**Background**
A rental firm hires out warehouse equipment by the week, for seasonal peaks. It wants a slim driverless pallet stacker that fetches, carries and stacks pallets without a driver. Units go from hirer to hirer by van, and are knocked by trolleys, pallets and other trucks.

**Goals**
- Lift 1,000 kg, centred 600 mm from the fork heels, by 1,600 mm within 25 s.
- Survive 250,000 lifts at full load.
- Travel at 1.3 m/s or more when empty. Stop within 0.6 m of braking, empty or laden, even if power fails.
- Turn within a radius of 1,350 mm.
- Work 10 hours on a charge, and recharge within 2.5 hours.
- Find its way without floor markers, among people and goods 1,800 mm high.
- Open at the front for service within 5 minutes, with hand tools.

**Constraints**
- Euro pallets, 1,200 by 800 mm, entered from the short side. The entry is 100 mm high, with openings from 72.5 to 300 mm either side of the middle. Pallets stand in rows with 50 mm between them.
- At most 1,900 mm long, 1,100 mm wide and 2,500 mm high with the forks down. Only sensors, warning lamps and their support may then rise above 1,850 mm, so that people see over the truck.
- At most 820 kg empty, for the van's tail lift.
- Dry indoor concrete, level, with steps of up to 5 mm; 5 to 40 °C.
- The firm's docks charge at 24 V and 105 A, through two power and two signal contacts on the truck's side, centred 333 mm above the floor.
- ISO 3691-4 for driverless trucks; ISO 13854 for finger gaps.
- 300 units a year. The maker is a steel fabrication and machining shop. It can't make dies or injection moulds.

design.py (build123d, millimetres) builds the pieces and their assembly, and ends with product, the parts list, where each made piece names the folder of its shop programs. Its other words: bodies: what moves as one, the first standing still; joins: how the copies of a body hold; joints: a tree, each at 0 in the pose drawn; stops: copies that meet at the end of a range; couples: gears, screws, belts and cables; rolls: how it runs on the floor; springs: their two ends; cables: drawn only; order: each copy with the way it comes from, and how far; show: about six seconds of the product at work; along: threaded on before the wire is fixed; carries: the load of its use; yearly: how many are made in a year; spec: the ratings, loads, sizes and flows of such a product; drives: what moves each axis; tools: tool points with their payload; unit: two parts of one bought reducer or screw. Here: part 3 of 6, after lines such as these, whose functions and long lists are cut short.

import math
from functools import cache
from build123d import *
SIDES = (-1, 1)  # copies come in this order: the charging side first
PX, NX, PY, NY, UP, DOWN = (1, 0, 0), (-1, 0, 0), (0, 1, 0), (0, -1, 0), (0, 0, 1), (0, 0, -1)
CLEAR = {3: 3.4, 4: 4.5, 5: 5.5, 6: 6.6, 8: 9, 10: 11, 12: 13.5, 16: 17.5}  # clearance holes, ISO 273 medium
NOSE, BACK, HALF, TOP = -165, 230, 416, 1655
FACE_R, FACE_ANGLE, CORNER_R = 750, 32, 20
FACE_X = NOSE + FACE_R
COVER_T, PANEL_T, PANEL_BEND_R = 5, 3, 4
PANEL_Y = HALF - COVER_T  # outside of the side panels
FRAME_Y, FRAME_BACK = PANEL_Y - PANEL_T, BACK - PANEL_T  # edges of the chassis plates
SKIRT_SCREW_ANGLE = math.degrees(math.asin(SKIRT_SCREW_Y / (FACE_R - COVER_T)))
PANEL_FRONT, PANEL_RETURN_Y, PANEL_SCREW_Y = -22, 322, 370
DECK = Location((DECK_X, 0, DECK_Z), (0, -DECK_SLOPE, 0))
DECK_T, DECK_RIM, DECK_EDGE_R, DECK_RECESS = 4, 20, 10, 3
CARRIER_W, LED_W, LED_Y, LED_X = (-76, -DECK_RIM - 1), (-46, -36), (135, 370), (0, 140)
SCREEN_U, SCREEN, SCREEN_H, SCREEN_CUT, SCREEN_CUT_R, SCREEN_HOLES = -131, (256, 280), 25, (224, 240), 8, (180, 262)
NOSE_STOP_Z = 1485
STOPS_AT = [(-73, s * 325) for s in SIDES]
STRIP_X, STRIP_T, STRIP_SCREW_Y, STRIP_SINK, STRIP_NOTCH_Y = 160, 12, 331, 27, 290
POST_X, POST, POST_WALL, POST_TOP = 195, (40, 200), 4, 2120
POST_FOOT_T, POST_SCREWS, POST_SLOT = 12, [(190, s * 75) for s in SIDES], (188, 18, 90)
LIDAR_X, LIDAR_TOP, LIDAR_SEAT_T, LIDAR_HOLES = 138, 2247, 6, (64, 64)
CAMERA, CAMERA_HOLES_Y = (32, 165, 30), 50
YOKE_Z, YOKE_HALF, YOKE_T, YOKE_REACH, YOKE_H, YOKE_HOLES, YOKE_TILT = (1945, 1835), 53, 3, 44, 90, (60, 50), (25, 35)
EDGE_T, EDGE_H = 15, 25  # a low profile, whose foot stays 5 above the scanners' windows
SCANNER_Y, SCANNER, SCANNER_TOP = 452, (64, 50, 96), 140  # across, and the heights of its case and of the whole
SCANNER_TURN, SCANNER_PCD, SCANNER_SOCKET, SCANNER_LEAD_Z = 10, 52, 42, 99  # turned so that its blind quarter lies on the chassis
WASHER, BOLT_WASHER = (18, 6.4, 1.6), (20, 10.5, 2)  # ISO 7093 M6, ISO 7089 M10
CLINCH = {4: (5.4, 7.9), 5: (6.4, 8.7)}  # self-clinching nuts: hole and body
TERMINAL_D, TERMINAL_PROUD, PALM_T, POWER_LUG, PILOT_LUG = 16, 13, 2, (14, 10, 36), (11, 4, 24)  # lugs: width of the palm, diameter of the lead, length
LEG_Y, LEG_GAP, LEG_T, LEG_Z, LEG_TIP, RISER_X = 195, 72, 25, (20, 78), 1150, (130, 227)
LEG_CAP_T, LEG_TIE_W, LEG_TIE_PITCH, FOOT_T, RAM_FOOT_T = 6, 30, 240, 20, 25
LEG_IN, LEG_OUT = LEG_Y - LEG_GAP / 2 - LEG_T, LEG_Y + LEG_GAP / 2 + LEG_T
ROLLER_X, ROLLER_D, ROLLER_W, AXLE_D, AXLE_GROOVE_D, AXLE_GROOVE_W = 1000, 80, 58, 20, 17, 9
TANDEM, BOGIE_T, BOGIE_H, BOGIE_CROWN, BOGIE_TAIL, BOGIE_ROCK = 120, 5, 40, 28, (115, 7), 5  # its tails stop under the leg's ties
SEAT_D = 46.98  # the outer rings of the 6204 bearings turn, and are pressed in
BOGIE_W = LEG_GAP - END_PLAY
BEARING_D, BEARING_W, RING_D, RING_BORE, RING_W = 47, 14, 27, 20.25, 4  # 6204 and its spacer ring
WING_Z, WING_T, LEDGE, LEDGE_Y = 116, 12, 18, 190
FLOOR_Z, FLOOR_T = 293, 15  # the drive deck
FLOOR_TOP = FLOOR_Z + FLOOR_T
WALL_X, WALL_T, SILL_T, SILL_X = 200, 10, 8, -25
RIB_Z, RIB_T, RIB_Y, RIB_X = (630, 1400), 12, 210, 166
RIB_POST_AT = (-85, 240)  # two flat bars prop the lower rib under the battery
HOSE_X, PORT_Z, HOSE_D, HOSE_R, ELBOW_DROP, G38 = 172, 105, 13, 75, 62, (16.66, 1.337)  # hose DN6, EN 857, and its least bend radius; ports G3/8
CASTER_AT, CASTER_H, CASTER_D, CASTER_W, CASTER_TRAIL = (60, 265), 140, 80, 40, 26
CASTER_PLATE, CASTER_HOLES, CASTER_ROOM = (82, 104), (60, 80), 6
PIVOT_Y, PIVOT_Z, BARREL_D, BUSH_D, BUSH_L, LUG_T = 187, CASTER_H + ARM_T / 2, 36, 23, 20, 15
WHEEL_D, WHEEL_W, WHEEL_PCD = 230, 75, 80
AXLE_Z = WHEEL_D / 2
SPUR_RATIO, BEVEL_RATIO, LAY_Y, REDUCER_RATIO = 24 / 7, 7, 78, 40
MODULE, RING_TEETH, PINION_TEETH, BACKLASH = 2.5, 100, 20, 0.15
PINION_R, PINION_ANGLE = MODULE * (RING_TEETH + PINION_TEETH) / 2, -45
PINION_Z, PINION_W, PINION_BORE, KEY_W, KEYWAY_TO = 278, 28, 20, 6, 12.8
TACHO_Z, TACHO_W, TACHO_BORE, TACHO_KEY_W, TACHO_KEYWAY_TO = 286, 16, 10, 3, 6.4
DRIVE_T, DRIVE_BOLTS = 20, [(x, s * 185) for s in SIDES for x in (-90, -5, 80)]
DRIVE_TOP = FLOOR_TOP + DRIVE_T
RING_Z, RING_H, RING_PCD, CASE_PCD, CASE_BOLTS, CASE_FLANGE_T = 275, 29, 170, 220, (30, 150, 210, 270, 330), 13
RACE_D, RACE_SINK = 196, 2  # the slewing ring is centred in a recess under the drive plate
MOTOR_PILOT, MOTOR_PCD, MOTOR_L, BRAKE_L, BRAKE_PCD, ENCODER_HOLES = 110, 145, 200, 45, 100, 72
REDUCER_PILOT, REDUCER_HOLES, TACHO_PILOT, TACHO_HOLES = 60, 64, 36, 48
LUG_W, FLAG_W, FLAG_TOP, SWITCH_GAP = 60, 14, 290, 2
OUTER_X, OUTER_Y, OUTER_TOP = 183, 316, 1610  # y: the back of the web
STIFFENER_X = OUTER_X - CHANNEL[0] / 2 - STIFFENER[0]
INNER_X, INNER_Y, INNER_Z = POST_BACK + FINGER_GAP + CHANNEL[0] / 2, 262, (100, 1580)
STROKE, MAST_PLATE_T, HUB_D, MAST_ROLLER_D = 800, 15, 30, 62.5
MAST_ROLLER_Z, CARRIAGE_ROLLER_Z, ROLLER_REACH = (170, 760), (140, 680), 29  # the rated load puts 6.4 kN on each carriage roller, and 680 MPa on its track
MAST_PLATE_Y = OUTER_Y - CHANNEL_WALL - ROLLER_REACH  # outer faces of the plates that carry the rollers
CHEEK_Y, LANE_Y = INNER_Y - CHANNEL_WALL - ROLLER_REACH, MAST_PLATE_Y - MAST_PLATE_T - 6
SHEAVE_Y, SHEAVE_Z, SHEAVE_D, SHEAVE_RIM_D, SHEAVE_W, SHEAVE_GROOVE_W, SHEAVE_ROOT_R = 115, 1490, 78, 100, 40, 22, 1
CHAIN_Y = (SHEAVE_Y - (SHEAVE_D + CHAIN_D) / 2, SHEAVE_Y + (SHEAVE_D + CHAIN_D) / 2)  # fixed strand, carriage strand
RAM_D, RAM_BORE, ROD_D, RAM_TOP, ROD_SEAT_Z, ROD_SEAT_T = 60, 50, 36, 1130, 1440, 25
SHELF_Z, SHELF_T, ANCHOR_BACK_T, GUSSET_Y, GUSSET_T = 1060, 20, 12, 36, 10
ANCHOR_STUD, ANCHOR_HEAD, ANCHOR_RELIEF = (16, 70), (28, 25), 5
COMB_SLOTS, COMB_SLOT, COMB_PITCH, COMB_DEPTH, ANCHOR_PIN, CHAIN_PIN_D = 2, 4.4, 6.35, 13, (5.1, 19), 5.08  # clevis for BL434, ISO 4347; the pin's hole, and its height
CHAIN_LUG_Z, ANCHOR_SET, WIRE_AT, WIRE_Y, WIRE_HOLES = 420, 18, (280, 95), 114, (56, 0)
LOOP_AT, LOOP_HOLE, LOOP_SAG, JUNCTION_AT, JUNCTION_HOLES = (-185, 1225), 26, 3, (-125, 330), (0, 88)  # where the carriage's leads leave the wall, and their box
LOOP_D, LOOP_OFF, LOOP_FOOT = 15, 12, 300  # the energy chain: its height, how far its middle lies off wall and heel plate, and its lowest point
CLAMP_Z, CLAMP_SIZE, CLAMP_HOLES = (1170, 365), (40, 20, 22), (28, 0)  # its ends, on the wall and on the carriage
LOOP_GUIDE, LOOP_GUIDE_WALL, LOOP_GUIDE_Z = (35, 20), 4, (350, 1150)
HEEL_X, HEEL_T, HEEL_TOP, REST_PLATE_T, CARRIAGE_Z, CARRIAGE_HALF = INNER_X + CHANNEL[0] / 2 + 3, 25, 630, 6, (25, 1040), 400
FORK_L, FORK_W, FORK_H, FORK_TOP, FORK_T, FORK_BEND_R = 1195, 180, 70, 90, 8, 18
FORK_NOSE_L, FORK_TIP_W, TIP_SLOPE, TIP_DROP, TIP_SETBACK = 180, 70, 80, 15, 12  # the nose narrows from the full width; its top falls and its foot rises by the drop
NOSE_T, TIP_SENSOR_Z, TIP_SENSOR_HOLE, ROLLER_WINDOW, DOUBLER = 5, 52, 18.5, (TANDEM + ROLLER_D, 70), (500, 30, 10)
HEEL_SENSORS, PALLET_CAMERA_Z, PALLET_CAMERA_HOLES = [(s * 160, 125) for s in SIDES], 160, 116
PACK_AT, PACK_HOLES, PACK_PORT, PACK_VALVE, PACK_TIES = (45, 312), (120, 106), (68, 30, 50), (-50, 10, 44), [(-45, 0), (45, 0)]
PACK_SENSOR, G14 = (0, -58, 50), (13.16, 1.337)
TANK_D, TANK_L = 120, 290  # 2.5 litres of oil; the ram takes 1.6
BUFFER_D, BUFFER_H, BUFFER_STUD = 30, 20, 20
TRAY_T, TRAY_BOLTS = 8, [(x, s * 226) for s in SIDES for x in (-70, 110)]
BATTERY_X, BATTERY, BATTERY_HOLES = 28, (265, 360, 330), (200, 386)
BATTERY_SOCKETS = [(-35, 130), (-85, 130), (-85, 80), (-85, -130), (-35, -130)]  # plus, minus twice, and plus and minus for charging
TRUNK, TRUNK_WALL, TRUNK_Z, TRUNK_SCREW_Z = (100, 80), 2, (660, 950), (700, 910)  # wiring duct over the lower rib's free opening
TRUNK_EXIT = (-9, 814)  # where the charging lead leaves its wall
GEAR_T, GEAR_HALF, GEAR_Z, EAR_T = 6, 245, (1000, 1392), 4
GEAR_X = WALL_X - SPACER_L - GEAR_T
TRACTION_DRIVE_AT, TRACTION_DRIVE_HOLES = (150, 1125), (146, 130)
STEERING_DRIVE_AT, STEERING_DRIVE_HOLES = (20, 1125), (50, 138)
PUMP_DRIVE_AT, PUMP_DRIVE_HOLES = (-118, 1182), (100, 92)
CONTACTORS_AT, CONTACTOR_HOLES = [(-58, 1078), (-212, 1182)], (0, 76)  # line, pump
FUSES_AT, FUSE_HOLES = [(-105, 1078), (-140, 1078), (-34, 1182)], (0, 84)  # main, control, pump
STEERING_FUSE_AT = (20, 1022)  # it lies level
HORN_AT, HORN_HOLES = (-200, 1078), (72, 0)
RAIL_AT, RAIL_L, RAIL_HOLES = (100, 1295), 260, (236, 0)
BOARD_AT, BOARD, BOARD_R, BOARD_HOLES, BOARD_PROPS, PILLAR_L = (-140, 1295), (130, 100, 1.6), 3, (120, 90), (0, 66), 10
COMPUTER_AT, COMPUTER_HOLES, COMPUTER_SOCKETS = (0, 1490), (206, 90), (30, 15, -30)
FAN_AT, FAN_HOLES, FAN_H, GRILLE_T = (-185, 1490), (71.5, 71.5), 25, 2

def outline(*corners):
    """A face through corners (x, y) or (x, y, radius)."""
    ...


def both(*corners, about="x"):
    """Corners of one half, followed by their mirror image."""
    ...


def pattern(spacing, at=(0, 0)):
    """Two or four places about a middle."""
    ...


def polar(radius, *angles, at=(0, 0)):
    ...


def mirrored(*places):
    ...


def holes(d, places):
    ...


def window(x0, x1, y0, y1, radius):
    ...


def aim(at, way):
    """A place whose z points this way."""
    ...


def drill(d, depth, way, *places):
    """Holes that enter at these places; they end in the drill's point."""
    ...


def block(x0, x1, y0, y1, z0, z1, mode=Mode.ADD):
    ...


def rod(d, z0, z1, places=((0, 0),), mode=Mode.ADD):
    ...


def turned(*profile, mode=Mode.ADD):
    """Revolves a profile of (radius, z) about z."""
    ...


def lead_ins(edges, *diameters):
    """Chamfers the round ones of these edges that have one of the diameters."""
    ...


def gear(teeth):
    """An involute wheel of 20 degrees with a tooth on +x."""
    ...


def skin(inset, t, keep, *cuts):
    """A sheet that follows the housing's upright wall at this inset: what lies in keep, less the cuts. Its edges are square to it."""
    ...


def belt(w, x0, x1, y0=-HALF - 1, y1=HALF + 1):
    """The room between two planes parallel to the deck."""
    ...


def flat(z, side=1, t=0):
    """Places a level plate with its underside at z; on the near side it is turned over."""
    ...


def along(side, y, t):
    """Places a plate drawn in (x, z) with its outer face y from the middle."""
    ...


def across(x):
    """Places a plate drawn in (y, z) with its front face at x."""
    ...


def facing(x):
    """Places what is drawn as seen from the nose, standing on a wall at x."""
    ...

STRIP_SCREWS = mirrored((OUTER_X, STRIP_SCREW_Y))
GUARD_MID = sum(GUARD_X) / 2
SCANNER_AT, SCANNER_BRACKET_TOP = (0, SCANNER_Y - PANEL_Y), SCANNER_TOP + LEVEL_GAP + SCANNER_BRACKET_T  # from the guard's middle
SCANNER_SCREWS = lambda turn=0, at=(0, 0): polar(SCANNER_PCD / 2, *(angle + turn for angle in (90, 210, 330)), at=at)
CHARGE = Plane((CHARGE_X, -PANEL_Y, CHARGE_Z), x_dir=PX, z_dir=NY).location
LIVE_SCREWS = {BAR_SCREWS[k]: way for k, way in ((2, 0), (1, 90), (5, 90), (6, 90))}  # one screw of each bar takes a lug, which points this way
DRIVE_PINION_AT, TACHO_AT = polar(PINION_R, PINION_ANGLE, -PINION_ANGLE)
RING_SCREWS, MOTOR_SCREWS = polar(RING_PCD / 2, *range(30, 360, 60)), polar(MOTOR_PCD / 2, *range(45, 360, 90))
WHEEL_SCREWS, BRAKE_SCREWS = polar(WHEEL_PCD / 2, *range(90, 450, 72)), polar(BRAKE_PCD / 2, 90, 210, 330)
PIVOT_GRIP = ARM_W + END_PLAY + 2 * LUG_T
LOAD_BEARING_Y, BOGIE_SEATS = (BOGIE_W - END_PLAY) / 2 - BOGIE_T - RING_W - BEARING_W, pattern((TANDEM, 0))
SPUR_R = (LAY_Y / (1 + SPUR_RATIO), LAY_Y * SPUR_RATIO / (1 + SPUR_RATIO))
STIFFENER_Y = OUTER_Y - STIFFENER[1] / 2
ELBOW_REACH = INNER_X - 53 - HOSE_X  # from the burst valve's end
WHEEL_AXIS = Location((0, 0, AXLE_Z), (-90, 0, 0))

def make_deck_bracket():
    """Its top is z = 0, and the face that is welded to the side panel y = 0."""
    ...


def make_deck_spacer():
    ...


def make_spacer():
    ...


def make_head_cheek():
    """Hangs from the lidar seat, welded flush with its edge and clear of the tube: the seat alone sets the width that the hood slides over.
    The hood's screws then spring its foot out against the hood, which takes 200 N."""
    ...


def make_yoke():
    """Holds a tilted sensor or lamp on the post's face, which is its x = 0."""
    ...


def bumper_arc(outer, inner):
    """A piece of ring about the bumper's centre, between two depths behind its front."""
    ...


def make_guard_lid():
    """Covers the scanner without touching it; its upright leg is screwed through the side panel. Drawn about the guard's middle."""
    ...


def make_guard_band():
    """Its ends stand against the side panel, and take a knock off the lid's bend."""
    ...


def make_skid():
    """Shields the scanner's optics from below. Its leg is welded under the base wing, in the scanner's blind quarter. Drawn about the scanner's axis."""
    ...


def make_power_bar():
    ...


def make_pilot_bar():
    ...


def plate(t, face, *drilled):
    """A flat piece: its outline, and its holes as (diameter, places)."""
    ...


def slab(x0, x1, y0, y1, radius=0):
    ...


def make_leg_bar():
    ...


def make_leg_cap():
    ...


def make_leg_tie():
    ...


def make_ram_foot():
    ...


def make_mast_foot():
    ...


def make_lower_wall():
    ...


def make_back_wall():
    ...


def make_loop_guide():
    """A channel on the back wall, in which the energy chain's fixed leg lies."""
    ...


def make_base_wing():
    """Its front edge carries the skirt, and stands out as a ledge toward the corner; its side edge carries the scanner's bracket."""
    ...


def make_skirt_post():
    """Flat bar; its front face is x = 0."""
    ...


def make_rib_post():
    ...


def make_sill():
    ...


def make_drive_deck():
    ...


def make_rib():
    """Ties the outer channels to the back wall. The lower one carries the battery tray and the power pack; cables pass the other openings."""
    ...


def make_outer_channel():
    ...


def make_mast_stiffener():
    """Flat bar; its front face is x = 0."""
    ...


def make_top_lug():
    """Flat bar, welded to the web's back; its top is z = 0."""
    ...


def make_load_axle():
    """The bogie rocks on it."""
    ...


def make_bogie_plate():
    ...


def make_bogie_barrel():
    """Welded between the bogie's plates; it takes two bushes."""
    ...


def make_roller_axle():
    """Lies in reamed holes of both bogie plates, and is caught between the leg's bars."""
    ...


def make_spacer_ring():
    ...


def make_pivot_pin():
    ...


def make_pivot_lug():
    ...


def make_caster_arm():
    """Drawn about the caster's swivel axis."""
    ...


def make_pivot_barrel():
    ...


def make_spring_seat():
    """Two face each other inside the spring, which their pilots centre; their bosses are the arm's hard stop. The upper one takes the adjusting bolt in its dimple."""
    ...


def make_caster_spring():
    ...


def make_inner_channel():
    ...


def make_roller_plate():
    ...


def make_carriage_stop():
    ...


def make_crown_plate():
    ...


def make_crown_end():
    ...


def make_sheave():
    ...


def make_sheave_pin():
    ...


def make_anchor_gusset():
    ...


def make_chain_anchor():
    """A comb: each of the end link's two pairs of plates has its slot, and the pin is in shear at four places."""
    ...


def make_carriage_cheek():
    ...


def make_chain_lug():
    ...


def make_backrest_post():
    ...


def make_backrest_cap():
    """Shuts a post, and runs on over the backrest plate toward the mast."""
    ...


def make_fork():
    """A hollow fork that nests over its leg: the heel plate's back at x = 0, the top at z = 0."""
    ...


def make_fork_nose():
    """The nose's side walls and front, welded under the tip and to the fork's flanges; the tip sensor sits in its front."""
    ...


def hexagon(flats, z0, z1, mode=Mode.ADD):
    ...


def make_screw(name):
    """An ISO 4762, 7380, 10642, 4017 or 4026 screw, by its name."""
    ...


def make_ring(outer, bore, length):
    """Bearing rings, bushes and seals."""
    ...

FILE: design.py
def make_anchor_pin():
    """Its head bears on z = 0; its groove takes a DIN 6799 clip."""
    r, groove = CHAIN_PIN_D / 2, ANCHOR_HEAD[0] + 0.5
    with BuildPart() as pin:
        turned((0, -2), (4, -2, 0.5), (4, 0), (r, 0), (r, groove), (2, groove), (2, groove + 0.75), (r, groove + 0.75), (r, groove + 2.5), (r - 0.5, groove + 3), (0, groove + 3))
    return pin.part


@cache
def make_dowel(d, length):
    """Dowels and spring pins."""
    with BuildPart() as pin:
        rod(d, 0, length)
        lead_ins(pin.edges(), d)
    return pin.part


def make_e_clip():
    with BuildPart() as clip:
        with BuildSketch():
            Circle(4.5)
            holes(4, [(0, 0)])
            add(slab(0, 5, -1.65, 1.65), mode=Mode.SUBTRACT)
        extrude(amount=0.7)
    return clip.part


@cache
def make_clinch_nut(d):
    shank, body = CLINCH[d]
    with BuildPart() as nut:
        turned((d / 2, -0.9), (shank / 2, -0.9), (shank / 2, 0), (body / 2, 0), (body / 2, 2), (d / 2, 2))
    return nut.part


def make_lock_nut():
    """ISO 7040, M8."""
    with BuildPart() as nut:
        hexagon(13, 0, 6.8)
        turned((0, 6.8), (6.1, 6.8), (5.2, 9.2), (0, 9.2))
        rod(8, 0, 9.2, mode=Mode.SUBTRACT)
    return nut.part


def make_buffer_stud():
    with BuildPart() as stud:
        turned((0, -2), (BUFFER_D / 2, -2), (BUFFER_D / 2, 0), (4, 0), (4, BUFFER_STUD - 0.5), (3.5, BUFFER_STUD), (0, BUFFER_STUD))
    return stud.part


def make_buffer():
    with BuildPart() as buffer:
        rod(BUFFER_D, 2, BUFFER_H - 2)
    return buffer.part


def make_cable_clamp():
    """Holds an end of the energy chain, and grips its leads; it stands on z = 0."""
    wide, long, high = CLAMP_SIZE
    with BuildPart() as clamp:
        add(plate(high, slab(-wide / 2, wide / 2, -long / 2, long / 2, 2), (CLEAR[4], pattern(CLAMP_HOLES))))
        drill(LOOP_D, long, PY, (0, -long / 2, LOOP_OFF))
    return clamp.part


def make_lug(palm, lead_d, length):
    """A tubular cable lug: its palm lies on z = 0, round its screw, and its barrel runs toward +x."""
    neck = WASHER[0] / 2 + 3
    with BuildPart() as lug:
        add(plate(PALM_T, outline(*both((-palm / 2, palm / 2, palm / 2 - 1), (neck + 4, palm / 2))), (CLEAR[6], [(0, 0)])))
        extrude(Plane.YZ.offset(neck) * Pos(0, lead_d / 2) * Face(Wire.make_circle(lead_d / 2)), length - neck, dir=PX)
    return lug.part

def make_wiring_duct():
    """Its floor lies on x = 0, about the line of its screws; it is open toward -x."""
    (high, wide), y = TRUNK, STIFFENER_Y - PACK_AT[1]
    with BuildPart() as duct:
        block(-high, 0, y - wide / 2, y + wide / 2, *TRUNK_Z)
        block(-high, -TRUNK_WALL, y - wide / 2 + TRUNK_WALL, y + wide / 2 - TRUNK_WALL, *TRUNK_Z, Mode.SUBTRACT)
        block(-TRUNK_WALL, 2 * TRUNK_EXIT[0] - TRUNK_WALL, y, y + wide, TRUNK_EXIT[1] - 12, TRUNK_EXIT[1] + 12, Mode.SUBTRACT)
        drill(CLEAR[4], TRUNK_WALL, NX, *((0, 0, z) for z in TRUNK_SCREW_Z))
    return duct.part


def make_duct_lid():
    (high, wide), y = TRUNK, STIFFENER_Y - PACK_AT[1]
    with BuildPart() as lid:
        block(-high - TRUNK_WALL, 8 - high, y - wide / 2 - TRUNK_WALL, y + wide / 2 + TRUNK_WALL, *TRUNK_Z)
        block(-high, 0, y - wide / 2, y + wide / 2, *TRUNK_Z, Mode.SUBTRACT)
    return lid.part


def make_pillar():
    with BuildPart() as pillar:
        hexagon(5.5, 0, PILLAR_L)
        rod(3, -GEAR_T, 0)
        rod(3, 3, PILLAR_L, mode=Mode.SUBTRACT)
    return pillar.part


# ---------------------------------------------------------------- bought: wheels and rollers
def make_load_tyre():
    with BuildPart() as tyre:
        turned(*both((30, ROLLER_W / 2), (ROLLER_D / 2, ROLLER_W / 2, 3)))
    return tyre.part


def make_load_hub():
    with BuildPart() as hub:
        turned(*both((20, LOAD_BEARING_Y), (SEAT_D / 2, LOAD_BEARING_Y), (SEAT_D / 2, ROLLER_W / 2), (30, ROLLER_W / 2)))
    return hub.part


def make_caster_plate():
    with BuildPart() as top:
        with BuildSketch(Plane.XY.offset(CASTER_H)):
            RectangleRounded(*CASTER_PLATE, 10)
            holes(CLEAR[8], pattern(CASTER_HOLES))
        extrude(amount=-6)
        turned((0, CASTER_H - 6), (34, CASTER_H - 6), (34, 124.05), (12, 124.05), (12, 115.95), (18, 115.95), (18, 111), (0, 111))  # race and king pin
    return top.part


def make_caster_fork():
    axle = CASTER_D / 2
    with BuildPart() as fork:
        with BuildSketch(Plane.XZ):
            add(outline((24, 120), (-26, 120), (-CASTER_TRAIL - 16, axle + 4, 10), (-CASTER_TRAIL - 8, axle - 16, 10), (-CASTER_TRAIL + 12, axle - 14, 10)))
        extrude(amount=CASTER_W / 2 + 6, both=True)
        block(-80, 80, -CASTER_W / 2 - 1.1, CASTER_W / 2 + 1.1, 0, 120, Mode.SUBTRACT)
        turned((12.05, 116), (38, 116), (38, 124, 3), (12.05, 124))
        with Locations(Location((-CASTER_TRAIL, 0, axle), (90, 0, 0))):
            Cylinder(6, CASTER_W + 18)
    return fork.part


def make_caster_wheel():
    half = CASTER_W / 2
    with BuildPart() as wheel:
        turned(*both((6.05, half + 1), (16, half + 1), (18, 8), (26, 8), (28, half), (CASTER_D / 2, half, 5)))
    return wheel.part


def make_roller_hub():
    """The stub of a combined mast roller, which is welded in bare; its collar bears on z = 0."""
    with BuildPart() as hub:
        turned((0, -14), (HUB_D / 2 - 1, -14), (HUB_D / 2 - 0.02, -13), (HUB_D / 2 - 0.02, 0), (21, 0), (21, 4.95), (18, 4.95), (18, 25.05), (13, 25.05), (13, 8), (0, 8))
    return hub.part


def make_roller_cap():
    """Keeps the ring on its stub, and carries the side roller, set to 0.3 of play."""
    with BuildPart() as cap:
        turned((0, 8), (13, 8), (13, 25.05), (20, 25.05), (20, 26.5), (0, 26.5))
        with Locations(Location((0, 0, ROLLER_REACH - 10.3), (0, 90, 0))):
            Cylinder(10, 14)
    return cap.part


def make_roller_ring():
    with BuildPart() as ring:
        turned((18.03, 5), (MAST_ROLLER_D / 2, 5, 1), (MAST_ROLLER_D / 2, 25, 3), (18.03, 25))
    return ring.part


# ---------------------------------------------------------------- bought: drive and steering
def make_slewing_race():
    r, top = RACE_D / 2 - 0.03, FLOOR_TOP + RACE_SINK - RING_Z
    with BuildPart() as race:
        turned((60, 4), (r, 4), (r, 12), (103, 17), (r, 22), (r, top - 0.5), (r - 0.5, top), (60, top))
        rod(8, 12, top, RING_SCREWS, Mode.SUBTRACT)
    return race.part


def make_ring_gear():
    with BuildPart() as ring:
        with BuildSketch():
            add(gear(RING_TEETH))
        extrude(amount=RING_H)
        turned((0, 0), (98.1, 0), (98.1, 12), (103.1, 17), (98.1, 22), (98.1, RING_H), (0, RING_H), mode=Mode.SUBTRACT)
        rod(8, 0, 16, polar(CASE_PCD / 2, *CASE_BOLTS), Mode.SUBTRACT)
    return ring.part


def make_gear_case():
    """Spur pair above the wheel, lay shaft beside it, bevel pair in the drum."""
    under, lay = RING_Z - CASE_FLANGE_T, [(0, LAY_Y)]
    with BuildPart() as case:
        with BuildSketch(Plane.XY.offset(under)):
            Circle(120)
            add(slab(-150, -100, -LUG_W / 2, LUG_W / 2, 3))  # the lug for the stops
            holes(CLEAR[8], polar(CASE_PCD / 2, *CASE_BOLTS))
        extrude(amount=CASE_FLANGE_T)
        block(-147, -132, -LUG_W / 2, LUG_W / 2, RING_Z, FLAG_TOP - 6)
        block(-147, -132, -FLAG_W / 2, FLAG_W / 2, RING_Z, FLAG_TOP)  # the flag for the limit switches
        turned((92, RING_Z), (98.07, RING_Z), (98.07, RING_Z + 2.5), (97.5, RING_Z + 3), (92, RING_Z + 3))  # pilot in the ring gear
        with BuildSketch(Plane.XY.offset(WHEEL_D + 4)):
            Circle(34)
            add(outline(*both((29, -17), (59, LAY_Y - 35), about="y")))
            with Locations(*lay):
                Circle(69)
        extrude(amount=under - WHEEL_D - 4)
        rod(70, AXLE_Z + 50, WHEEL_D + 4, lay)
        revolve(WHEEL_AXIS * (Plane.XZ * outline((0, 8), (40, 8), (44, 42), (85, 42, 6), (85, 104, 12), (45, 114), (0, 114))), Axis((0, 0, AXLE_Z), PY))
        revolve(WHEEL_AXIS * (Plane.XZ * outline((0, 8), (26, 8), (26, 16), (24, 16), (24, 30), (31, 30), (31, 50), (76, 50), (76, 88), (31, 88), (31, 105), (0, 105))), Axis((0, 0, AXLE_Z), PY), mode=Mode.SUBTRACT)
        rod(2 * SPUR_R[1] + 6, 239, 259, lay, Mode.SUBTRACT)
        rod(2 * SPUR_R[0] + 6, 239, 259, mode=Mode.SUBTRACT)
        rod(BEARING_D, 195, 239, lay, Mode.SUBTRACT)
        rod(30, AXLE_Z + 40, 195, lay, Mode.SUBTRACT)
        rod(30.1, 259, RING_Z, mode=Mode.SUBTRACT)
    return case.part


def make_input_pinion():
    with BuildPart() as pinion:
        turned((0, 239.1), (SPUR_R[0] - 0.2, 239.1), (SPUR_R[0] - 0.2, 258.9), (15, 258.9), (15, 300), (10.5, 300), (9.5, 299), (9.5, 262), (0, 262))
        block(0, 12.3, -3, 3, 262, 300, Mode.SUBTRACT)
    return pinion.part


def make_lay_shaft():
    with BuildPart() as shaft:
        turned((0, AXLE_Z + 49), (49 / BEVEL_RATIO - 0.3, AXLE_Z + 49), (70 / BEVEL_RATIO - 0.3, AXLE_Z + 70), (13, AXLE_Z + 77), (13, 194.95), (9.98, 194.95), (9.98, 236.05), (14, 236.05), (14, 241),
               (SPUR_R[1] - 0.2, 241), (SPUR_R[1] - 0.2, 257), (0, 257))
    return shaft.part


def make_wheel_shaft():
    """With the wheel's flange and the crown wheel; z runs along the truck's y."""
    with BuildPart() as shaft:
        turned((0, -18), (20, -18), (20, -10), (52, -10), (52, 6), (17.48, 6), (17.48, 47.05), (23, 47.05), (23, 54), (70, 54), (70, LAY_Y - 70 / BEVEL_RATIO), (49, LAY_Y - 49 / BEVEL_RATIO), (46, 64), (23, 64),
               (23, 87.95), (17.48, 87.95), (17.48, 103), (0, 103))
        rod(10, -10, 6, WHEEL_SCREWS, Mode.SUBTRACT)
    return shaft.part


def make_drive_rim():
    half = WHEEL_W / 2
    with BuildPart() as rim:
        turned((20.05, -18), (80, -18, 4), (82, -half), (92, -half), (92, half), (86, half), (84, -10, 4), (20.05, -10))
        rod(CLEAR[10], -18, -10, WHEEL_SCREWS, Mode.SUBTRACT)
    return rim.part


def make_drive_tyre():
    with BuildPart() as tyre:
        turned(*both((92, WHEEL_W / 2), (AXLE_Z, WHEEL_W / 2 - 3, 6)))
    return tyre.part


def make_traction_motor():
    """Frame 130: pilot 110, four holes on 145; its flange bears on z = 0."""
    with BuildPart() as motor:
        with BuildSketch():
            RectangleRounded(128, 128, 14)
            holes(CLEAR[8], MOTOR_SCREWS)
        extrude(amount=12)
        turned((0, -5), (MOTOR_PILOT / 2 - 1, -5), (MOTOR_PILOT / 2 - 0.03, -4), (MOTOR_PILOT / 2 - 0.03, 12), (62, 12), (62, MOTOR_L, 4), (0, MOTOR_L))
        block(-35, 35, -100, -50, 120, 185)  # terminal box
        turned((0, -5), (12.53, -5), (12.53, 16), (54, 16), (54, 45), (34.5, 45), (34.5, 150), (54, 150), (54, 178), (12.53, 178), (12.53, MOTOR_L), (0, MOTOR_L), mode=Mode.SUBTRACT)
        rod(6, MOTOR_L - 16, MOTOR_L, BRAKE_SCREWS, Mode.SUBTRACT)
    return motor.part


def make_traction_rotor():
    with BuildPart() as rotor:
        turned((0, -63), (8.5, -63), (9.5, -62), (9.5, -28), (12.5, -28), (12.5, 16.05), (16, 16.05), (16, 45), (34, 45), (34, 150), (16, 150), (16, 177.95), (12.5, 177.95), (12.5, MOTOR_L), (10, MOTOR_L),
               (10, MOTOR_L + 25), (6, MOTOR_L + 25), (6, MOTOR_L + BRAKE_L + 15), (0, MOTOR_L + BRAKE_L + 15))
        block(0, 12, -2.99, 2.99, -60, -30)  # keys, DIN 6885
        block(0, 12.2, -2.99, 2.99, MOTOR_L + 2, MOTOR_L + 18)
    return rotor.part


def make_brake():
    with BuildPart() as brake:
        turned((22, 0), (60, 0), (60, BRAKE_L, 3), (12, BRAKE_L), (12, 22), (22, 22), (22, 13), (44, 13), (44, 4), (22, 4))
        with BuildSketch(Plane.XY.offset(22)):  # the hand release: a stirrup, and its lever toward the nose
            add(outline(*both((6, 66), (-40, 66, 30), (-72, 6, 4), (-125, 6, 5))))
            add(outline(*both((6, 58), (-36, 58, 26), (-64, 12, 4))), mode=Mode.SUBTRACT)
        extrude(amount=8)
        rod(CLEAR[6], 0, BRAKE_L, BRAKE_SCREWS, Mode.SUBTRACT)
        rod(4, BRAKE_L - 10, BRAKE_L, pattern((ENCODER_HOLES, 0)), Mode.SUBTRACT)
    return brake.part


def make_brake_disc():
    with BuildPart() as disc:
        turned((10, 0), (18, 0), (18, 4.2), (43, 4.2), (43, 12.8), (18, 12.8), (18, 20), (10, 20))
        block(0, KEYWAY_TO, -KEY_W / 2, KEY_W / 2, 0, 20, Mode.SUBTRACT)
    return disc.part


def make_motor_encoder():
    with BuildPart() as encoder:
        add(plate(EAR_T, slab(-44, 44, -10, 10, 8), (CLEAR[4], pattern((ENCODER_HOLES, 0)))))
        turned((0, 0), (29, 0), (29, 32, 3), (0, 32))
        rod(12.4, 0, 18, mode=Mode.SUBTRACT)
    return encoder.part


def make_steering_reducer():
    with BuildPart() as reducer:
        add(plate(10, slab(-40, 40, -40, 40, 10), (CLEAR[6], pattern((REDUCER_HOLES, REDUCER_HOLES)))))
        turned((0, -6), (REDUCER_PILOT / 2 - 1, -6), (REDUCER_PILOT / 2 - 0.03, -5), (REDUCER_PILOT / 2 - 0.03, 10), (35, 10), (35, 90, 3), (0, 90))
        turned((0, -6), (12.53, -6), (12.53, 24), (28, 24), (28, 76), (7.03, 76), (7.03, 90), (0, 90), mode=Mode.SUBTRACT)
    return reducer.part


def make_steering_output():
    """The planet carrier with its keyed shaft."""
    end, shoulder = PINION_Z + 0.5 - DRIVE_TOP, PINION_Z + PINION_W - DRIVE_TOP
    with BuildPart() as output:
        turned((0, end), (9.49, end), (9.99, end + 0.5), (9.99, shoulder), (12.5, shoulder), (12.5, 24.05), (27, 24.05), (27, 75.9), (7.5, 75.9), (7.5, 55), (0, 55))
        block(0, KEYWAY_TO - 0.3, -KEY_W / 2 + 0.01, KEY_W / 2 - 0.01, end + 2, shoulder - 2)
        rod(6, end, end + 18, mode=Mode.SUBTRACT)
    return output.part


def make_steering_motor():
    with BuildPart() as motor:
        with BuildSketch(Plane.XY.offset(90)):
            RectangleRounded(60, 60, 8)
        extrude(amount=105)
        rod(56, 195, 222)  # encoder
        block(-14, 14, -42, -28, 165, 192)
        turned((0, 90), (7.03, 90), (7.03, 104), (16.5, 104), (16.5, 180), (7.03, 180), (7.03, 200), (0, 200), mode=Mode.SUBTRACT)
    return motor.part


def make_steering_rotor():
    with BuildPart() as rotor:
        turned((0, 56), (7, 56), (7, 104.05), (16, 104.05), (16, 179.95), (7, 179.95), (7, 198), (0, 198))
    return rotor.part


def make_angle_encoder():
    with BuildPart() as encoder:
        add(plate(EAR_T, slab(-30, 30, -30, 30, 6), (CLEAR[4], pattern((TACHO_HOLES, TACHO_HOLES)))))
        turned((0, -DRIVE_T), (TACHO_PILOT / 2 - 1, -DRIVE_T), (TACHO_PILOT / 2 - 0.03, 1 - DRIVE_T), (TACHO_PILOT / 2 - 0.03, EAR_T), (27, EAR_T), (27, 44, 3), (0, 44))
        turned((0, -DRIVE_T), (5.02, -DRIVE_T), (5.02, 10), (16, 10), (16, 14), (0, 14), mode=Mode.SUBTRACT)
    return encoder.part


def make_encoder_shaft():
    """With a shoulder, a feather key (DIN 6885) and a tapped end."""
    end, shoulder, collar = TACHO_Z + 0.5 - DRIVE_TOP, TACHO_Z + TACHO_W - DRIVE_TOP, -DRIVE_T - 0.5
    with BuildPart() as shaft:
        turned((0, end), (4.49, end), (4.99, end + 0.5), (4.99, shoulder), (8, shoulder), (8, collar), (4.99, collar), (4.99, 10.05), (15, 10.05), (15, 13.95), (0, 13.95))
        block(0, TACHO_KEYWAY_TO - 0.2, -TACHO_KEY_W / 2 + 0.01, TACHO_KEY_W / 2 - 0.01, end + 2, shoulder - 1.5)
        rod(4, end, end + 12, mode=Mode.SUBTRACT)
    return shaft.part


# ---------------------------------------------------------------- bought: hydraulics
def make_ram_barrel():
    top, port = RAM_TOP - LEG_Z[1], PORT_Z - LEG_Z[1]
    with BuildPart() as barrel:
        turned((0, 0), (RAM_D / 2, 0, 1), (RAM_D / 2, top, 3), (ROD_D / 2 + 0.04, top), (ROD_D / 2 + 0.04, 100 + STROKE), (RAM_BORE / 2, 100 + STROKE), (RAM_BORE / 2, 50), (4, 50), (4, port - 4), (0, port - 4))
        block(-RAM_D, -27, -15, 15, port - 15, port + 15, Mode.SUBTRACT)
        drill(G38[0], 14, PX, (-27, 0, port))
        drill(8, 28, PX, (-27, 0, port))
        rod(12, 0, 18, mode=Mode.SUBTRACT)
    return barrel.part


def make_ram_rod():
    top = ROD_SEAT_Z - LEG_Z[1]
    with BuildPart() as rod_:
        turned((0, 50), (RAM_BORE / 2 - 0.04, 50), (RAM_BORE / 2 - 0.04, 100), (ROD_D / 2, 100), (ROD_D / 2, top - 1), (ROD_D / 2 - 1, top), (6, top), (6, top - 26), (0, top - 26))
    return rod_.part


def make_burst_valve():
    with BuildPart() as valve:
        hexagon(22, 0, 16)
        rod(G38[0], -12, 26)
        rod(8, -12, 26, mode=Mode.SUBTRACT)
    return valve.part


def make_hose_elbow():
    """A swaged hose end with a union nut, which seats on z = 0; its ferrule points toward +x."""
    with BuildLine(Plane.XZ) as way:
        FilletPolyline((0, 0), (0, ELBOW_REACH), (ELBOW_DROP, ELBOW_REACH), radius=18)
    with BuildPart() as elbow:
        sweep(Face(Wire.make_circle(5)), way.wire())
        hexagon(22, -8, 8)
        rod(G38[0], -8, 0, mode=Mode.SUBTRACT)
        extrude(Plane.YZ.offset(ELBOW_DROP) * Pos(0, ELBOW_REACH) * Face(Wire.make_circle(9.5)), 40, dir=NX)
    return elbow.part


def make_pressure_sensor():
    with BuildPart() as sensor:
        turned((0, -12), (G14[0] / 2, -12), (G14[0] / 2, 0), (9, 0), (9, 30, 1), (6, 30), (6, 38), (0, 38))
        hexagon(19, 0, 8)
    return sensor.part


def make_pump_block():
    """Manifold with the gear pump, the relief valve and the check valve."""
    with BuildPart() as manifold:
        add(plate(10, slab(-72, 72, -66, 66, 10), (CLEAR[8], pattern(PACK_HOLES))))
        block(-50, 50, -58, 58, 10, 76)
        rod(TANK_D - 6, -16, 0)  # the tank's spigot
        rod(60, -80, 0)
        rod(18, 10, 60, [(-61, -27)])  # filler and breather
        rod(76, 66, 76, mode=Mode.SUBTRACT)  # the motor's
        with Locations(*(aim((50, y, PACK_PORT[2]), PX) for y in (-25, PACK_PORT[1]))):  # the relief valve's cap, and the port
            Cylinder(11, 16)
        with Locations(aim((50, *PACK_PORT[1:]), PX)):
            Cylinder(G38[0] / 2, 2 * (PACK_PORT[0] - 50))
        drill(20, 30, PX, PACK_VALVE)
        drill(G14[0], 16, PY, PACK_SENSOR)
        rod(6, 58, 76, PACK_TIES, Mode.SUBTRACT)
    return manifold.part


def make_oil_tank():
    with BuildPart() as tank:
        r = TANK_D / 2
        turned((r, 0), (r, -TANK_L, 16), (0, -TANK_L), (0, 3 - TANK_L), (r - 3, 3 - TANK_L, 13), (r - 3, 0))
    return tank.part


def make_pump_motor():
    with BuildPart() as motor:
        turned((0, 66), (38, 66), (38, 76), (57, 76), (57, 250), (54, 250), (54, 276, 3), (0, 276))
        rod(CLEAR[6], 76, 276, PACK_TIES, Mode.SUBTRACT)
        rod(10, 276, 292, pattern((0, 50)))
    return motor.part


def make_lowering_valve():
    with BuildPart() as valve:
        turned((0, -26), (10, -26), (10, 0), (12, 0), (12, 6), (18, 6), (18, 46, 2), (7, 46), (7, 52), (0, 52))
    return valve.part


# ---------------------------------------------------------------- bought: electrics
def eared(size, spacing):
    """A case on a base plate with ears for M4 screws."""
    base = [max(a, b + 14) for a, b in zip(size, spacing)]
    add(plate(EAR_T, slab(-base[0] / 2, base[0] / 2, -base[1] / 2, base[1] / 2, 4), (CLEAR[4], pattern(spacing))))
    extrude(slab(-size[0] / 2, size[0] / 2, -size[1] / 2, size[1] / 2, 4), size[2], dir=UP)


def make_battery():
    with BuildPart() as battery:
        add(plate(EAR_T, slab(-BATTERY[0] / 2 + 15, BATTERY[0] / 2 - 15, -205, 205, 8), (CLEAR[8], pattern(BATTERY_HOLES))))
        extrude(slab(-BATTERY[0] / 2, BATTERY[0] / 2, -BATTERY[1] / 2, BATTERY[1] / 2, 8), BATTERY[2], dir=UP)
        rod(22, BATTERY[2], BATTERY[2] + 14, BATTERY_SOCKETS)  # touch-proof, for keyed single-pole plugs
        block(-20, 20, -15, 15, BATTERY[2], BATTERY[2] + 14)  # plug of its management
        with BuildSketch(*(Plane.XZ.offset(s * 100) for s in SIDES)):  # two handles, to draw it off the tray toward the nose
            add(slab(-BATTERY[0] / 2 - 38, 10 - BATTERY[0] / 2, 100, 240, 9))
            window(-BATTERY[0] / 2 - 28, -BATTERY[0] / 2, 112, 228, 4)
        extrude(amount=7, both=True)
    return battery.part


def make_traction_drive():
    with BuildPart() as drive:
        eared((130, 150, 52), TRACTION_DRIVE_HOLES)
        rod(14, 52, 64, [(a, -55) for a in (-50, -25, 0, 25, 50)])  # U, V, W, B-, B+
        block(-35, 35, 40, 62, 52, 64)
    return drive.part


def make_steering_drive():
    with BuildPart() as drive:
        eared((64, 120, 40), STEERING_DRIVE_HOLES)
        block(-26, 26, -55, -38, 40, 52)
        block(-20, 20, 40, 54, 40, 50)
    return drive.part


def make_pump_drive():
    with BuildPart() as drive:
        eared((120, 78, 45), PUMP_DRIVE_HOLES)
        rod(14, 45, 57, [(a, -20) for a in (-39, -13, 13, 39)])  # M+, M-, B-, B+
        block(-30, 30, 14, 30, 45, 57)
    return drive.part


def make_contactor():
    with BuildPart() as contactor:
        eared((46, 58, 70), CONTACTOR_HOLES)
        rod(12, 70, 84, pattern((0, 32)))
    return contactor.part


def make_fuse_holder():
    with BuildPart() as holder:
        eared((30, 68, 26), FUSE_HOLES)
        rod(12, 26, 40, pattern((0, 48)))
        block(-8, 8, -14, 14, 26, 34)
    return holder.part


def make_horn():
    with BuildPart() as horn:
        eared((30, 30, 8), HORN_HOLES)
        turned((0, EAR_T), (28, EAR_T), (28, 34, 6), (8, 34), (6, 28), (0, 28))
    return horn.part


def make_rail():
    """Top-hat rail 35 x 7.5, EN 60715."""
    with BuildPart() as rail:
        with BuildSketch(Plane.YZ):
            add(outline(*both((13.5, 0), (13.5, 6.5), (17.5, 6.5), (17.5, 7.5), (12.5, 7.5), (12.5, 1), about="y")))
        extrude(amount=RAIL_L / 2, both=True)
        rod(CLEAR[4], 0, 1, pattern(RAIL_HOLES), Mode.SUBTRACT)
    return rail.part


def make_rail_unit(width):
    """A module that clips on the rail."""
    with BuildPart() as unit:
        with BuildSketch(Plane.YZ):
            add(outline(*both((17.5, 7.5), (17.5, 6.5), (16.9, 6.5), (18.5, 3), (50, 3), (50, 85), (36, 85), (36, 110, 4), about="y")))
        extrude(amount=width / 2, both=True)
    return unit.part


def make_computer():
    with BuildPart() as computer:
        eared((190, 120, 42), COMPUTER_HOLES)
        for a in range(-84, 85, 14):
            block(a - 1.5, a + 1.5, -56, 56, 42, 56)
        with BuildSketch(Plane.XZ.offset(-60)):  # M12 sockets for the post's leads
            with Locations(*((a, WALL_X - POST_SLOT[0]) for a in COMPUTER_SOCKETS)):
                Circle(6)
        extrude(amount=-10)
    return computer.part


def make_fan():
    with BuildPart() as fan:
        add(plate(FAN_H, slab(-40, 40, -40, 40, 4), (CLEAR[4], pattern(FAN_HOLES)), (76, [(0, 0)])))
        rod(32, 0, 23)
        with Locations((0, 0, 1.5)), PolarLocations(27, 4):
            Box(24, 4, 3)
        with Locations((0, 0, 14)), PolarLocations(25, 7):
            Box(22, 16, 1.5, rotation=(40, 0, 0))
    return fan.part


def make_fan_guard():
    with BuildPart() as guard:
        with BuildSketch():
            for r in range(39, 6, -8):
                Circle(r)
                Circle(r - 2, mode=Mode.SUBTRACT)
            for angle in (45, 135):
                Rectangle(100, 2, rotation=angle)
            with Locations(*pattern(FAN_HOLES)):
                Circle(4.2)
            holes(CLEAR[4], pattern(FAN_HOLES))
        extrude(amount=GRILLE_T)
    return guard.part


def make_barrel_sensor(d):
    """A threaded sensor, its face on z = 0 and its lead at z = 50."""
    with BuildPart() as sensor:
        turned((0, 0), (d / 2 - 1, 0), (d / 2, 1), (d / 2, 44), (d / 2 - 2, 44), (d / 2 - 2, 50), (0, 50))
    return sensor.part


def make_wire_encoder():
    with BuildPart() as encoder:
        eared((42, 54, 52), WIRE_HOLES)
        rod(8, 52, 60, [(0, WIRE_Y - WIRE_AT[1])])
    return encoder.part


def make_junction_box():
    with BuildPart() as box:
        eared((30, 76, 24), JUNCTION_HOLES)
    return box.part


def make_pallet_camera():
    with BuildPart() as camera:
        eared((96, 26, 7), (PALLET_CAMERA_HOLES, 0))
        extrude(slab(-48, 48, -13, 13, 4), 13, dir=DOWN)
        rod(12, -13, -12, pattern((60, 0)), Mode.SUBTRACT)
    return camera.part


def led_strip(x0, x1, y0, y1):
    with BuildPart() as strip:
        add(skin(COVER_T, 2.5, belt(LED_W, x0, x1, y0, y1)))
    return strip.part


def make_near_led_strip():
    return led_strip(NOSE, PANEL_FRONT, -LED_Y[1], -LED_Y[0])


def make_far_led_strip():
    return led_strip(NOSE, PANEL_FRONT, *LED_Y)


def make_side_led_strip():
    return led_strip(*LED_X, 0, HALF)


# ---------------------------------------------------------------- bought: what shows outside
def make_screen():
    with BuildPart() as screen:
        extrude(slab(-SCREEN[0] / 2, SCREEN[0] / 2, -SCREEN[1] / 2, SCREEN[1] / 2, 8), SCREEN_H, dir=UP)
        chamfer(screen.edges().group_by(Axis.Z)[-1], 2)
        block(-SCREEN[0] / 2 + 16, SCREEN[0] / 2 - 16, -SCREEN[1] / 2 + 16, SCREEN[1] / 2 - 16, SCREEN_H - 2, SCREEN_H, Mode.SUBTRACT)
        extrude(slab(1 - SCREEN_CUT[0] / 2, SCREEN_CUT[0] / 2 - 1, 1 - SCREEN_CUT[1] / 2, SCREEN_CUT[1] / 2 - 1, SCREEN_CUT_R), 34, dir=DOWN)
        rod(4, 0, 12, pattern(SCREEN_HOLES), Mode.SUBTRACT)
    return screen.part


def make_screen_glass():
    with BuildPart() as glass:
        block(-SCREEN[0] / 2 + 16, SCREEN[0] / 2 - 16, -SCREEN[1] / 2 + 16, SCREEN[1] / 2 - 16, SCREEN_H - 2, SCREEN_H)
    return glass.part


def panel_unit(*head):
    """A unit for a 22.5 hole (IEC 60947-5-1): its head's profile, then its M22 barrel and its contacts."""
    turned(*head, (11, 0), (11, -18), (10, -18), (10, -44), (0, -44))


def make_stop_button():
    with BuildPart() as button:
        panel_unit((0, 16), (17, 16), (19, 7), (28, 5, 2), (28, 0))
    return button.part


def make_stop_knob():
    with BuildPart() as knob:
        turned((0, 16), (13, 16), (13, 20), (23, 22), (23, 31, 5), (0, 34))
    return knob.part


def make_push_button():
    with BuildPart() as button:
        panel_unit((0, 7), (11, 7), (11, 6), (15, 6, 2), (15, 0))
    return button.part


def make_indicator():
    with BuildPart() as lamp:
        turned((0, 4), (3, 4, 2), (4, 2), (5.5, 2, 0.5), (5.5, 0), (4, 0), (4, -12), (3, -12), (3, -22), (0, -22))
    return lamp.part


def make_key_switch():
    with BuildPart() as switch:
        panel_unit((0, 14), (13, 14, 1), (15, 5), (15, 0))
        extrude(Plane.XZ.offset(-1.5) * outline(*both((4, 14), (11, 22, 3), (11, 36, 6), about="y")), 3, dir=NY)
    return switch.part


def make_isolator():
    with BuildPart() as switch:
        panel_unit((0, 12), (17, 12, 2), (19, 0))
        extrude(Plane.XZ.offset(-5) * outline(*both((20, 12), (18, 28, 4), about="y")), 10, dir=NY)
    return switch.part


def make_pendant_socket():
    with BuildPart() as socket:
        panel_unit((0, -8), (8, -8), (8, 5), (15, 5, 2), (15, 0))
    return socket.part


def make_lidar():
    high = LIDAR_TOP - POST_TOP - LIDAR_SEAT_T
    with BuildPart() as lidar:
        extrude(slab(-40, 40, -40, 40, 6), 36, dir=UP)
        turned((0, 36), (39, 36), (39, 62), (37, 64), (32, high - 6), (0, high - 6))
        extrude(Pos(0, 0, high - 6) * slab(-35, 35, -35, 35, 10), 6, dir=UP)
        rod(4, 0, 10, pattern(LIDAR_HOLES), Mode.SUBTRACT)
    return lidar.part


def make_depth_camera():
    """It hangs under z = 0 and looks toward -x."""
    deep, wide, high = CAMERA
    with BuildPart() as camera:
        extrude(Plane.YZ.offset(-deep / 2) * slab(-wide / 2, wide / 2, -high, 0, 8), deep, dir=PX)
        drill(14, 0.5, PX, *((-deep / 2, y, -high / 2) for y in (-50, 0, 50)))
        rod(4, -9, 0, pattern((0, 2 * CAMERA_HOLES_Y)), Mode.SUBTRACT)
    return camera.part


def trunnions():
    """Two tapped bosses that fit between a yoke's cheeks."""
    half = YOKE_HALF - YOKE_T
    with Locations(Rot(90, 0, 0)):
        Cylinder(9, 2 * half)
    for s in SIDES:
        drill(6, 12, (0, -s, 0), (0, s * half, 0))


def make_obstacle_lidar():
    with BuildPart() as lidar:
        extrude(Pos(0, 0, -22) * slab(-28, 28, -34, 34, 6), 36, dir=UP)
        turned((0, 14), (26, 14), (22, 44, 4), (0, 44))
        trunnions()
    return lidar.part


def make_spot_lamp():
    with BuildPart() as lamp:
        turned((0, -22), (24, -22, 6), (36, 2, 10), (36, 20, 2), (31, 20), (31, 17), (0, 22))
        trunnions()
    return lamp.part


def make_scanner():
    """It hangs upside down under z = 0; its window, 51 to 86 above the floor with the beam in its middle, lies wholly under the bumper. Its socket marks the middle of its blind quarter."""
    wide, case, high = SCANNER
    with BuildPart() as scanner:
        extrude(slab(-wide / 2, wide / 2, -wide / 2, wide / 2, 10), case, dir=DOWN)
        turned((0, -case), (31, -case), (31, -case - 4), (27, 7 - high), (29, 7 - high), (29, -high, 2), (0, -high))
        with BuildSketch(Plane.XZ):
            with Locations((0, SCANNER_LEAD_Z - SCANNER_TOP)):
                Circle(6)
        extrude(amount=SCANNER_SOCKET)
        rod(4, -10, 0, SCANNER_SCREWS(), Mode.SUBTRACT)
    return scanner.part


def make_safety_edge():
    with BuildPart() as edge:
        extrude(bumper_arc(0, EDGE_T), EDGE_H, dir=DOWN)
        fillet(edge.edges().filter_by(GeomType.CIRCLE).group_by(Edge.radius.fget)[-1], 5)
    return edge.part


# ---------------------------------------------------------------- where things stand
def at(places, z, way=UP):
    return [aim((x, y, z), way) if way != UP else Pos(x, y, z) for x, y in places]


# All but those of the covers and the boards are class 8.8 or better, and go in with medium thread locker, which is not listed as a join
SCREWS = {"Cover screw": "ISO7380 M5x20", "Panel screw": "ISO7380 M5x12", "Skirt screw": "ISO7380 M8x16", "Guard screw": "ISO7380 M6x12", "Scanner screw": "ISO7380 M4x12",
          "Strip screw": "ISO10642 M12x35", "Post screw": "ISO4762 M8x20", "Hood screw": "ISO7380 M4x10", "Visor screw": "ISO7380 M4x6", "Camera screw": "ISO7380 M4x8",
          "Lidar screw": "ISO4762 M4x12", "Yoke screw": "ISO7380 M4x8", "Tilt screw": "ISO7380 M6x12", "Bumper bolt": "ISO4762 M10x25", "Charge screw": "ISO4762 M5x25",
          "Terminal screw": "ISO4762 M6x20", "Deck screw": "ISO7380 M5x25", "Frame screw": "ISO7380 M5x10", "Screen screw": "ISO4762 M4x12", "Drive bolt": "ISO4762 M12x35",
          "Ring screw": "ISO4762 M8x35", "Case screw": "ISO4762 M8x25", "Motor screw": "ISO4762 M8x25", "Brake screw": "ISO4762 M6x55", "Encoder screw": "ISO4762 M4x10",
          "Reducer screw": "ISO4762 M6x20", "Steering stop": "ISO4017 M16x50", "Wheel screw": "ISO4762 M10x20", "Pinion screw": "ISO4762 M6x16", "Shaft screw": "ISO4762 M4x12",
          "Caster screw": "ISO4762 M8x20", "Adjusting bolt": "ISO4017 M16x90", "Axle screw": "ISO4026 M8x10", "Crown screw": "ISO4762 M12x30", "Ram screw": "ISO4762 M12x40",
          "Anchor bolt": "ISO4762 M10x25", "Pin screw": "ISO7380 M5x10", "Sheave pin screw": "ISO4026 M5x10", "Clamp screw": "ISO4762 M4x30", "Tray bolt": "ISO4762 M8x20", "Battery screw": "ISO4762 M8x12", "Gear plate bolt": "ISO4762 M10x35",
          "Unit screw": "ISO4762 M4x10", "Rail screw": "ISO7380 M4x8", "Fan screw": "ISO4762 M4x35", "Board screw": "ISO4762 M3x6", "Sensor screw": "ISO7380 M4x10",
          "Bracket screw": "ISO4762 M5x16", "Levelling screw": "ISO4026 M4x8", "Lug screw": "ISO4762 M6x45", "Post cover screw": "ISO7380 M4x8", "Duct screw": "ISO7380 M4x10"}
screw = lambda name: make_screw(SCREWS[name])

LEG_BARS = [(s, y) for s in SIDES for y in (LEG_IN + LEG_T, LEG_OUT)]
LOAD_AXLES = [aim((ROLLER_X, s * LEG_Y, ROLLER_D / 2), PY) for s in SIDES]
LOAD_ROLLERS = [Pos(x, 0) * p for p in LOAD_AXLES for x, _ in BOGIE_SEATS]
CASTERS = mirrored(CASTER_AT)
PIVOTS = [aim((CASTER_AT[0], s * PIVOT_Y, PIVOT_Z), PX) for s in SIDES]
CASTER_AXLES = [(x - CASTER_TRAIL, y, CASTER_D / 2) for x, y in CASTERS]
SHEAVES = [aim((INNER_X, s * SHEAVE_Y, SHEAVE_Z), PX) for s in SIDES]
MAST_ROLLERS = [((OUTER_X, s * MAST_PLATE_Y, z), s) for s in SIDES for z in MAST_ROLLER_Z] + [((INNER_X, s * CHEEK_Y, z), s) for s in SIDES for z in CARRIAGE_ROLLER_Z]

ROLLER_PLACES = [Location(p, (-90 * s, 0, 0)) for p, s in MAST_ROLLERS]
ANCHORS = [(INNER_X, s * y, z + SHELF_T) for y, z in zip(CHAIN_Y, (SHELF_Z, CHAIN_LUG_Z)) for s in SIDES]  # on the shelf, then on the carriage
MOTOR, BRAKE = Pos(0, 0, DRIVE_TOP), Pos(0, 0, DRIVE_TOP + MOTOR_L)
STEERING, TACHO = Location((*DRIVE_PINION_AT, 0), (0, 0, PINION_ANGLE)), Location((*TACHO_AT, 0), (0, 0, -PINION_ANGLE))
PACK = Pos(*PACK_AT, RIB_Z[0] + RIB_T + BUFFER_H)
ANCHOR_PINS = [Location((x - ANCHOR_HEAD[0] / 2, y, z + ANCHOR_SET + ANCHOR_PIN[1]), (0, 90, 0)) for x, y, z in ANCHORS]
ELBOWS = [PACK * Plane(PACK_PORT, x_dir=DOWN, z_dir=PX).location, Plane((HOSE_X + ELBOW_REACH, 0, PORT_Z), x_dir=UP, z_dir=NX).location]
PRESSURE_SENSOR, TRUNK_FLOOR = PACK * aim(PACK_SENSOR, NY), Pos(STIFFENER_X, -STIFFENER_Y)
STEERING_FUSE = facing(GEAR_X) * Location(STEERING_FUSE_AT, 90)
CLAMPS = [across(WALL_X + WALL_T) * Pos(LOOP_AT[0], CLAMP_Z[0]), facing(HEEL_X) * Pos(-LOOP_AT[0], CLAMP_Z[1])]
TRAY_TOP = RIB_Z[0] + RIB_T + TRAY_T
GEAR, WALL = facing(GEAR_X), facing(WALL_X)
GUARDS = [Location((GUARD_MID, s * PANEL_Y, 0), (0, 0, 90 - 90 * s)) for s in SIDES]
SCANNERS = [guard * Location((*SCANNER_AT, SCANNER_TOP), (0, 0, s * SCANNER_TURN)) for guard, s in zip(GUARDS, SIDES)]
LUGS = [CHARGE * Location((*p, -TERMINAL_PROUD), (180, 0, -way)) for p, way in LIVE_SCREWS.items()]
YOKES = [Pos(POST_X - POST[0] / 2, 0, z) for z in YOKE_Z]
TILTED = [yoke * Location((-YOKE_REACH, 0, 0), (0, -90 - tilt, 0)) for yoke, tilt in zip(YOKES, YOKE_TILT)]
ON_DECK = lambda place, w=-DECK_RECESS: DECK * Pos(*place, w)
STOP_PLACES = [*map(ON_DECK, STOPS_AT), aim((NOSE, 0, NOSE_STOP_Z), NX)]
FORK_TIP, NOSES = HEEL_X + FORK_L - TIP_SETBACK, at(mirrored((HEEL_X + FORK_L - FORK_NOSE_L, LEG_Y)), FORK_TOP)
TIP_SENSORS = [(s * LEG_Y, TIP_SENSOR_Z) for s in SIDES]
PALLET_CAMERA = facing(HEEL_X) * Pos(0, PALLET_CAMERA_Z)
JUNCTION = facing(HEEL_X) * Pos(-JUNCTION_AT[0], JUNCTION_AT[1])

if __name__ == "__main__":
    inner_ring, outer_ring = make_ring(28.6, AXLE_D, BEARING_W), make_ring(BEARING_D, 29.2, BEARING_W)
    (leg_bar, leg_cap, leg_tie, mast_foot, wing, skirt_post, sill, rib, outer_channel, top_lug, axle, spacer_ring, pivot_pin, pivot_lug, bogie_plate, arm, barrel, seat, spring, inner_channel, roller_plate,
     carriage_stop, crown_plate, crown_end, sheave, sheave_pin, gusset, anchor, cheek, chain_lug, rest, rest_cap, fork, nose, spacer, deck_spacer, deck_bracket, head_cheek, yoke, lid, band, skid,
     power_bar, pilot_bar) = (make() for make in (
        make_leg_bar, make_leg_cap, make_leg_tie, make_mast_foot, make_base_wing, make_skirt_post, make_sill, make_rib, make_outer_channel, make_top_lug, make_load_axle, make_spacer_ring, make_pivot_pin,
        make_pivot_lug, make_bogie_plate, make_caster_arm, make_pivot_barrel, make_spring_seat, make_caster_spring, make_inner_channel, make_roller_plate, make_carriage_stop, make_crown_plate, make_crown_end,
        make_sheave, make_sheave_pin, make_anchor_gusset, make_chain_anchor, make_carriage_cheek, make_chain_lug, make_backrest_post, make_backrest_cap, make_fork, make_fork_nose, make_spacer,
        make_deck_spacer, make_deck_bracket, make_head_cheek, make_yoke, make_guard_lid, make_guard_band, make_skid, make_power_bar, make_pilot_bar))
    assembly = Compound(children=[
        *[along(s, y, LEG_T) * leg_bar for s, y in LEG_BARS],  # Leg bar
        *[Pos(0, s * LEG_Y, LEG_Z[1] - LEG_CAP_T) * leg_cap for s in SIDES],  # Leg cap
        *[p * leg_tie for p in at(mirrored(*pattern((LEG_TIE_PITCH, 0), (ROLLER_X, LEG_Y))), LEG_Z[1] - FOOT_T)],  # Leg tie
        flat(LEG_Z[1] - RAM_FOOT_T) * make_ram_foot(),  # Ram foot-1
        across(WALL_X) * make_lower_wall(),  # Lower wall-1
        *[flat(LEG_Z[1] - FOOT_T, s, FOOT_T) * mast_foot for s in SIDES],  # Mast foot
        *[Location((OUTER_X, s * OUTER_Y, LEG_Z[1]), (0, 0, 90 + 90 * s)) * outer_channel for s in SIDES],  # Outer channel
        *[flat(WING_Z, s, WING_T) * wing for s in SIDES],  # Base wing
        *[Pos(STIFFENER_X, s * STIFFENER_Y) * make_mast_stiffener() for s in SIDES],  # Mast stiffener
        *[p * Pos(*SCANNER_AT) * skid for p in GUARDS],  # Skid
        *[Pos(FACE_X, 0) * Rot(0, 0, -s * SKIRT_SCREW_ANGLE) * Pos(COVER_T + PANEL_T + 0.11 - FACE_R, 0) * skirt_post for s in SIDES],  # Skirt post
        *[along(s, FRAME_Y, SILL_T) * sill for s in SIDES],  # Sill
        *[Pos(0, s * PIVOT_Y, PIVOT_Z) * across(CASTER_AT[0] + x) * pivot_lug for s in SIDES for x in (-PIVOT_GRIP / 2, PIVOT_GRIP / 2 - LUG_T)],  # Pivot lug
        flat(FLOOR_Z) * make_drive_deck(),  # Drive deck-1
        across(WALL_X) * make_back_wall(),  # Back wall-1
        Location((WALL_X + WALL_T, LOOP_AT[0], LOOP_GUIDE_Z[0]), (0, 0, -90)) * make_loop_guide(),  # Loop guide-1
        *[flat(z) * rib for z in RIB_Z],  # Rib
        *[p * make_rib_post() for p in at(mirrored(RIB_POST_AT), 0)],  # Rib post
        *[p * top_lug for p in at(STRIP_SCREWS, TOP - STRIP_T)],  # Top lug

        *[p * axle for p in LOAD_AXLES],  # Load axle
        *[Pos(ROLLER_X, s * LEG_Y, ROLLER_D / 2) * along(side, BOGIE_W / 2, BOGIE_T) * bogie_plate for s in SIDES for side in SIDES],  # Bogie plate
        *[p * make_bogie_barrel() for p in LOAD_AXLES],  # Bogie barrel
        *[p * make_roller_axle() for p in LOAD_ROLLERS],  # Roller axle
        *[p * make_load_hub() for p in LOAD_ROLLERS],  # Load hub
        *[p * make_load_tyre() for p in LOAD_ROLLERS],  # Load tyre
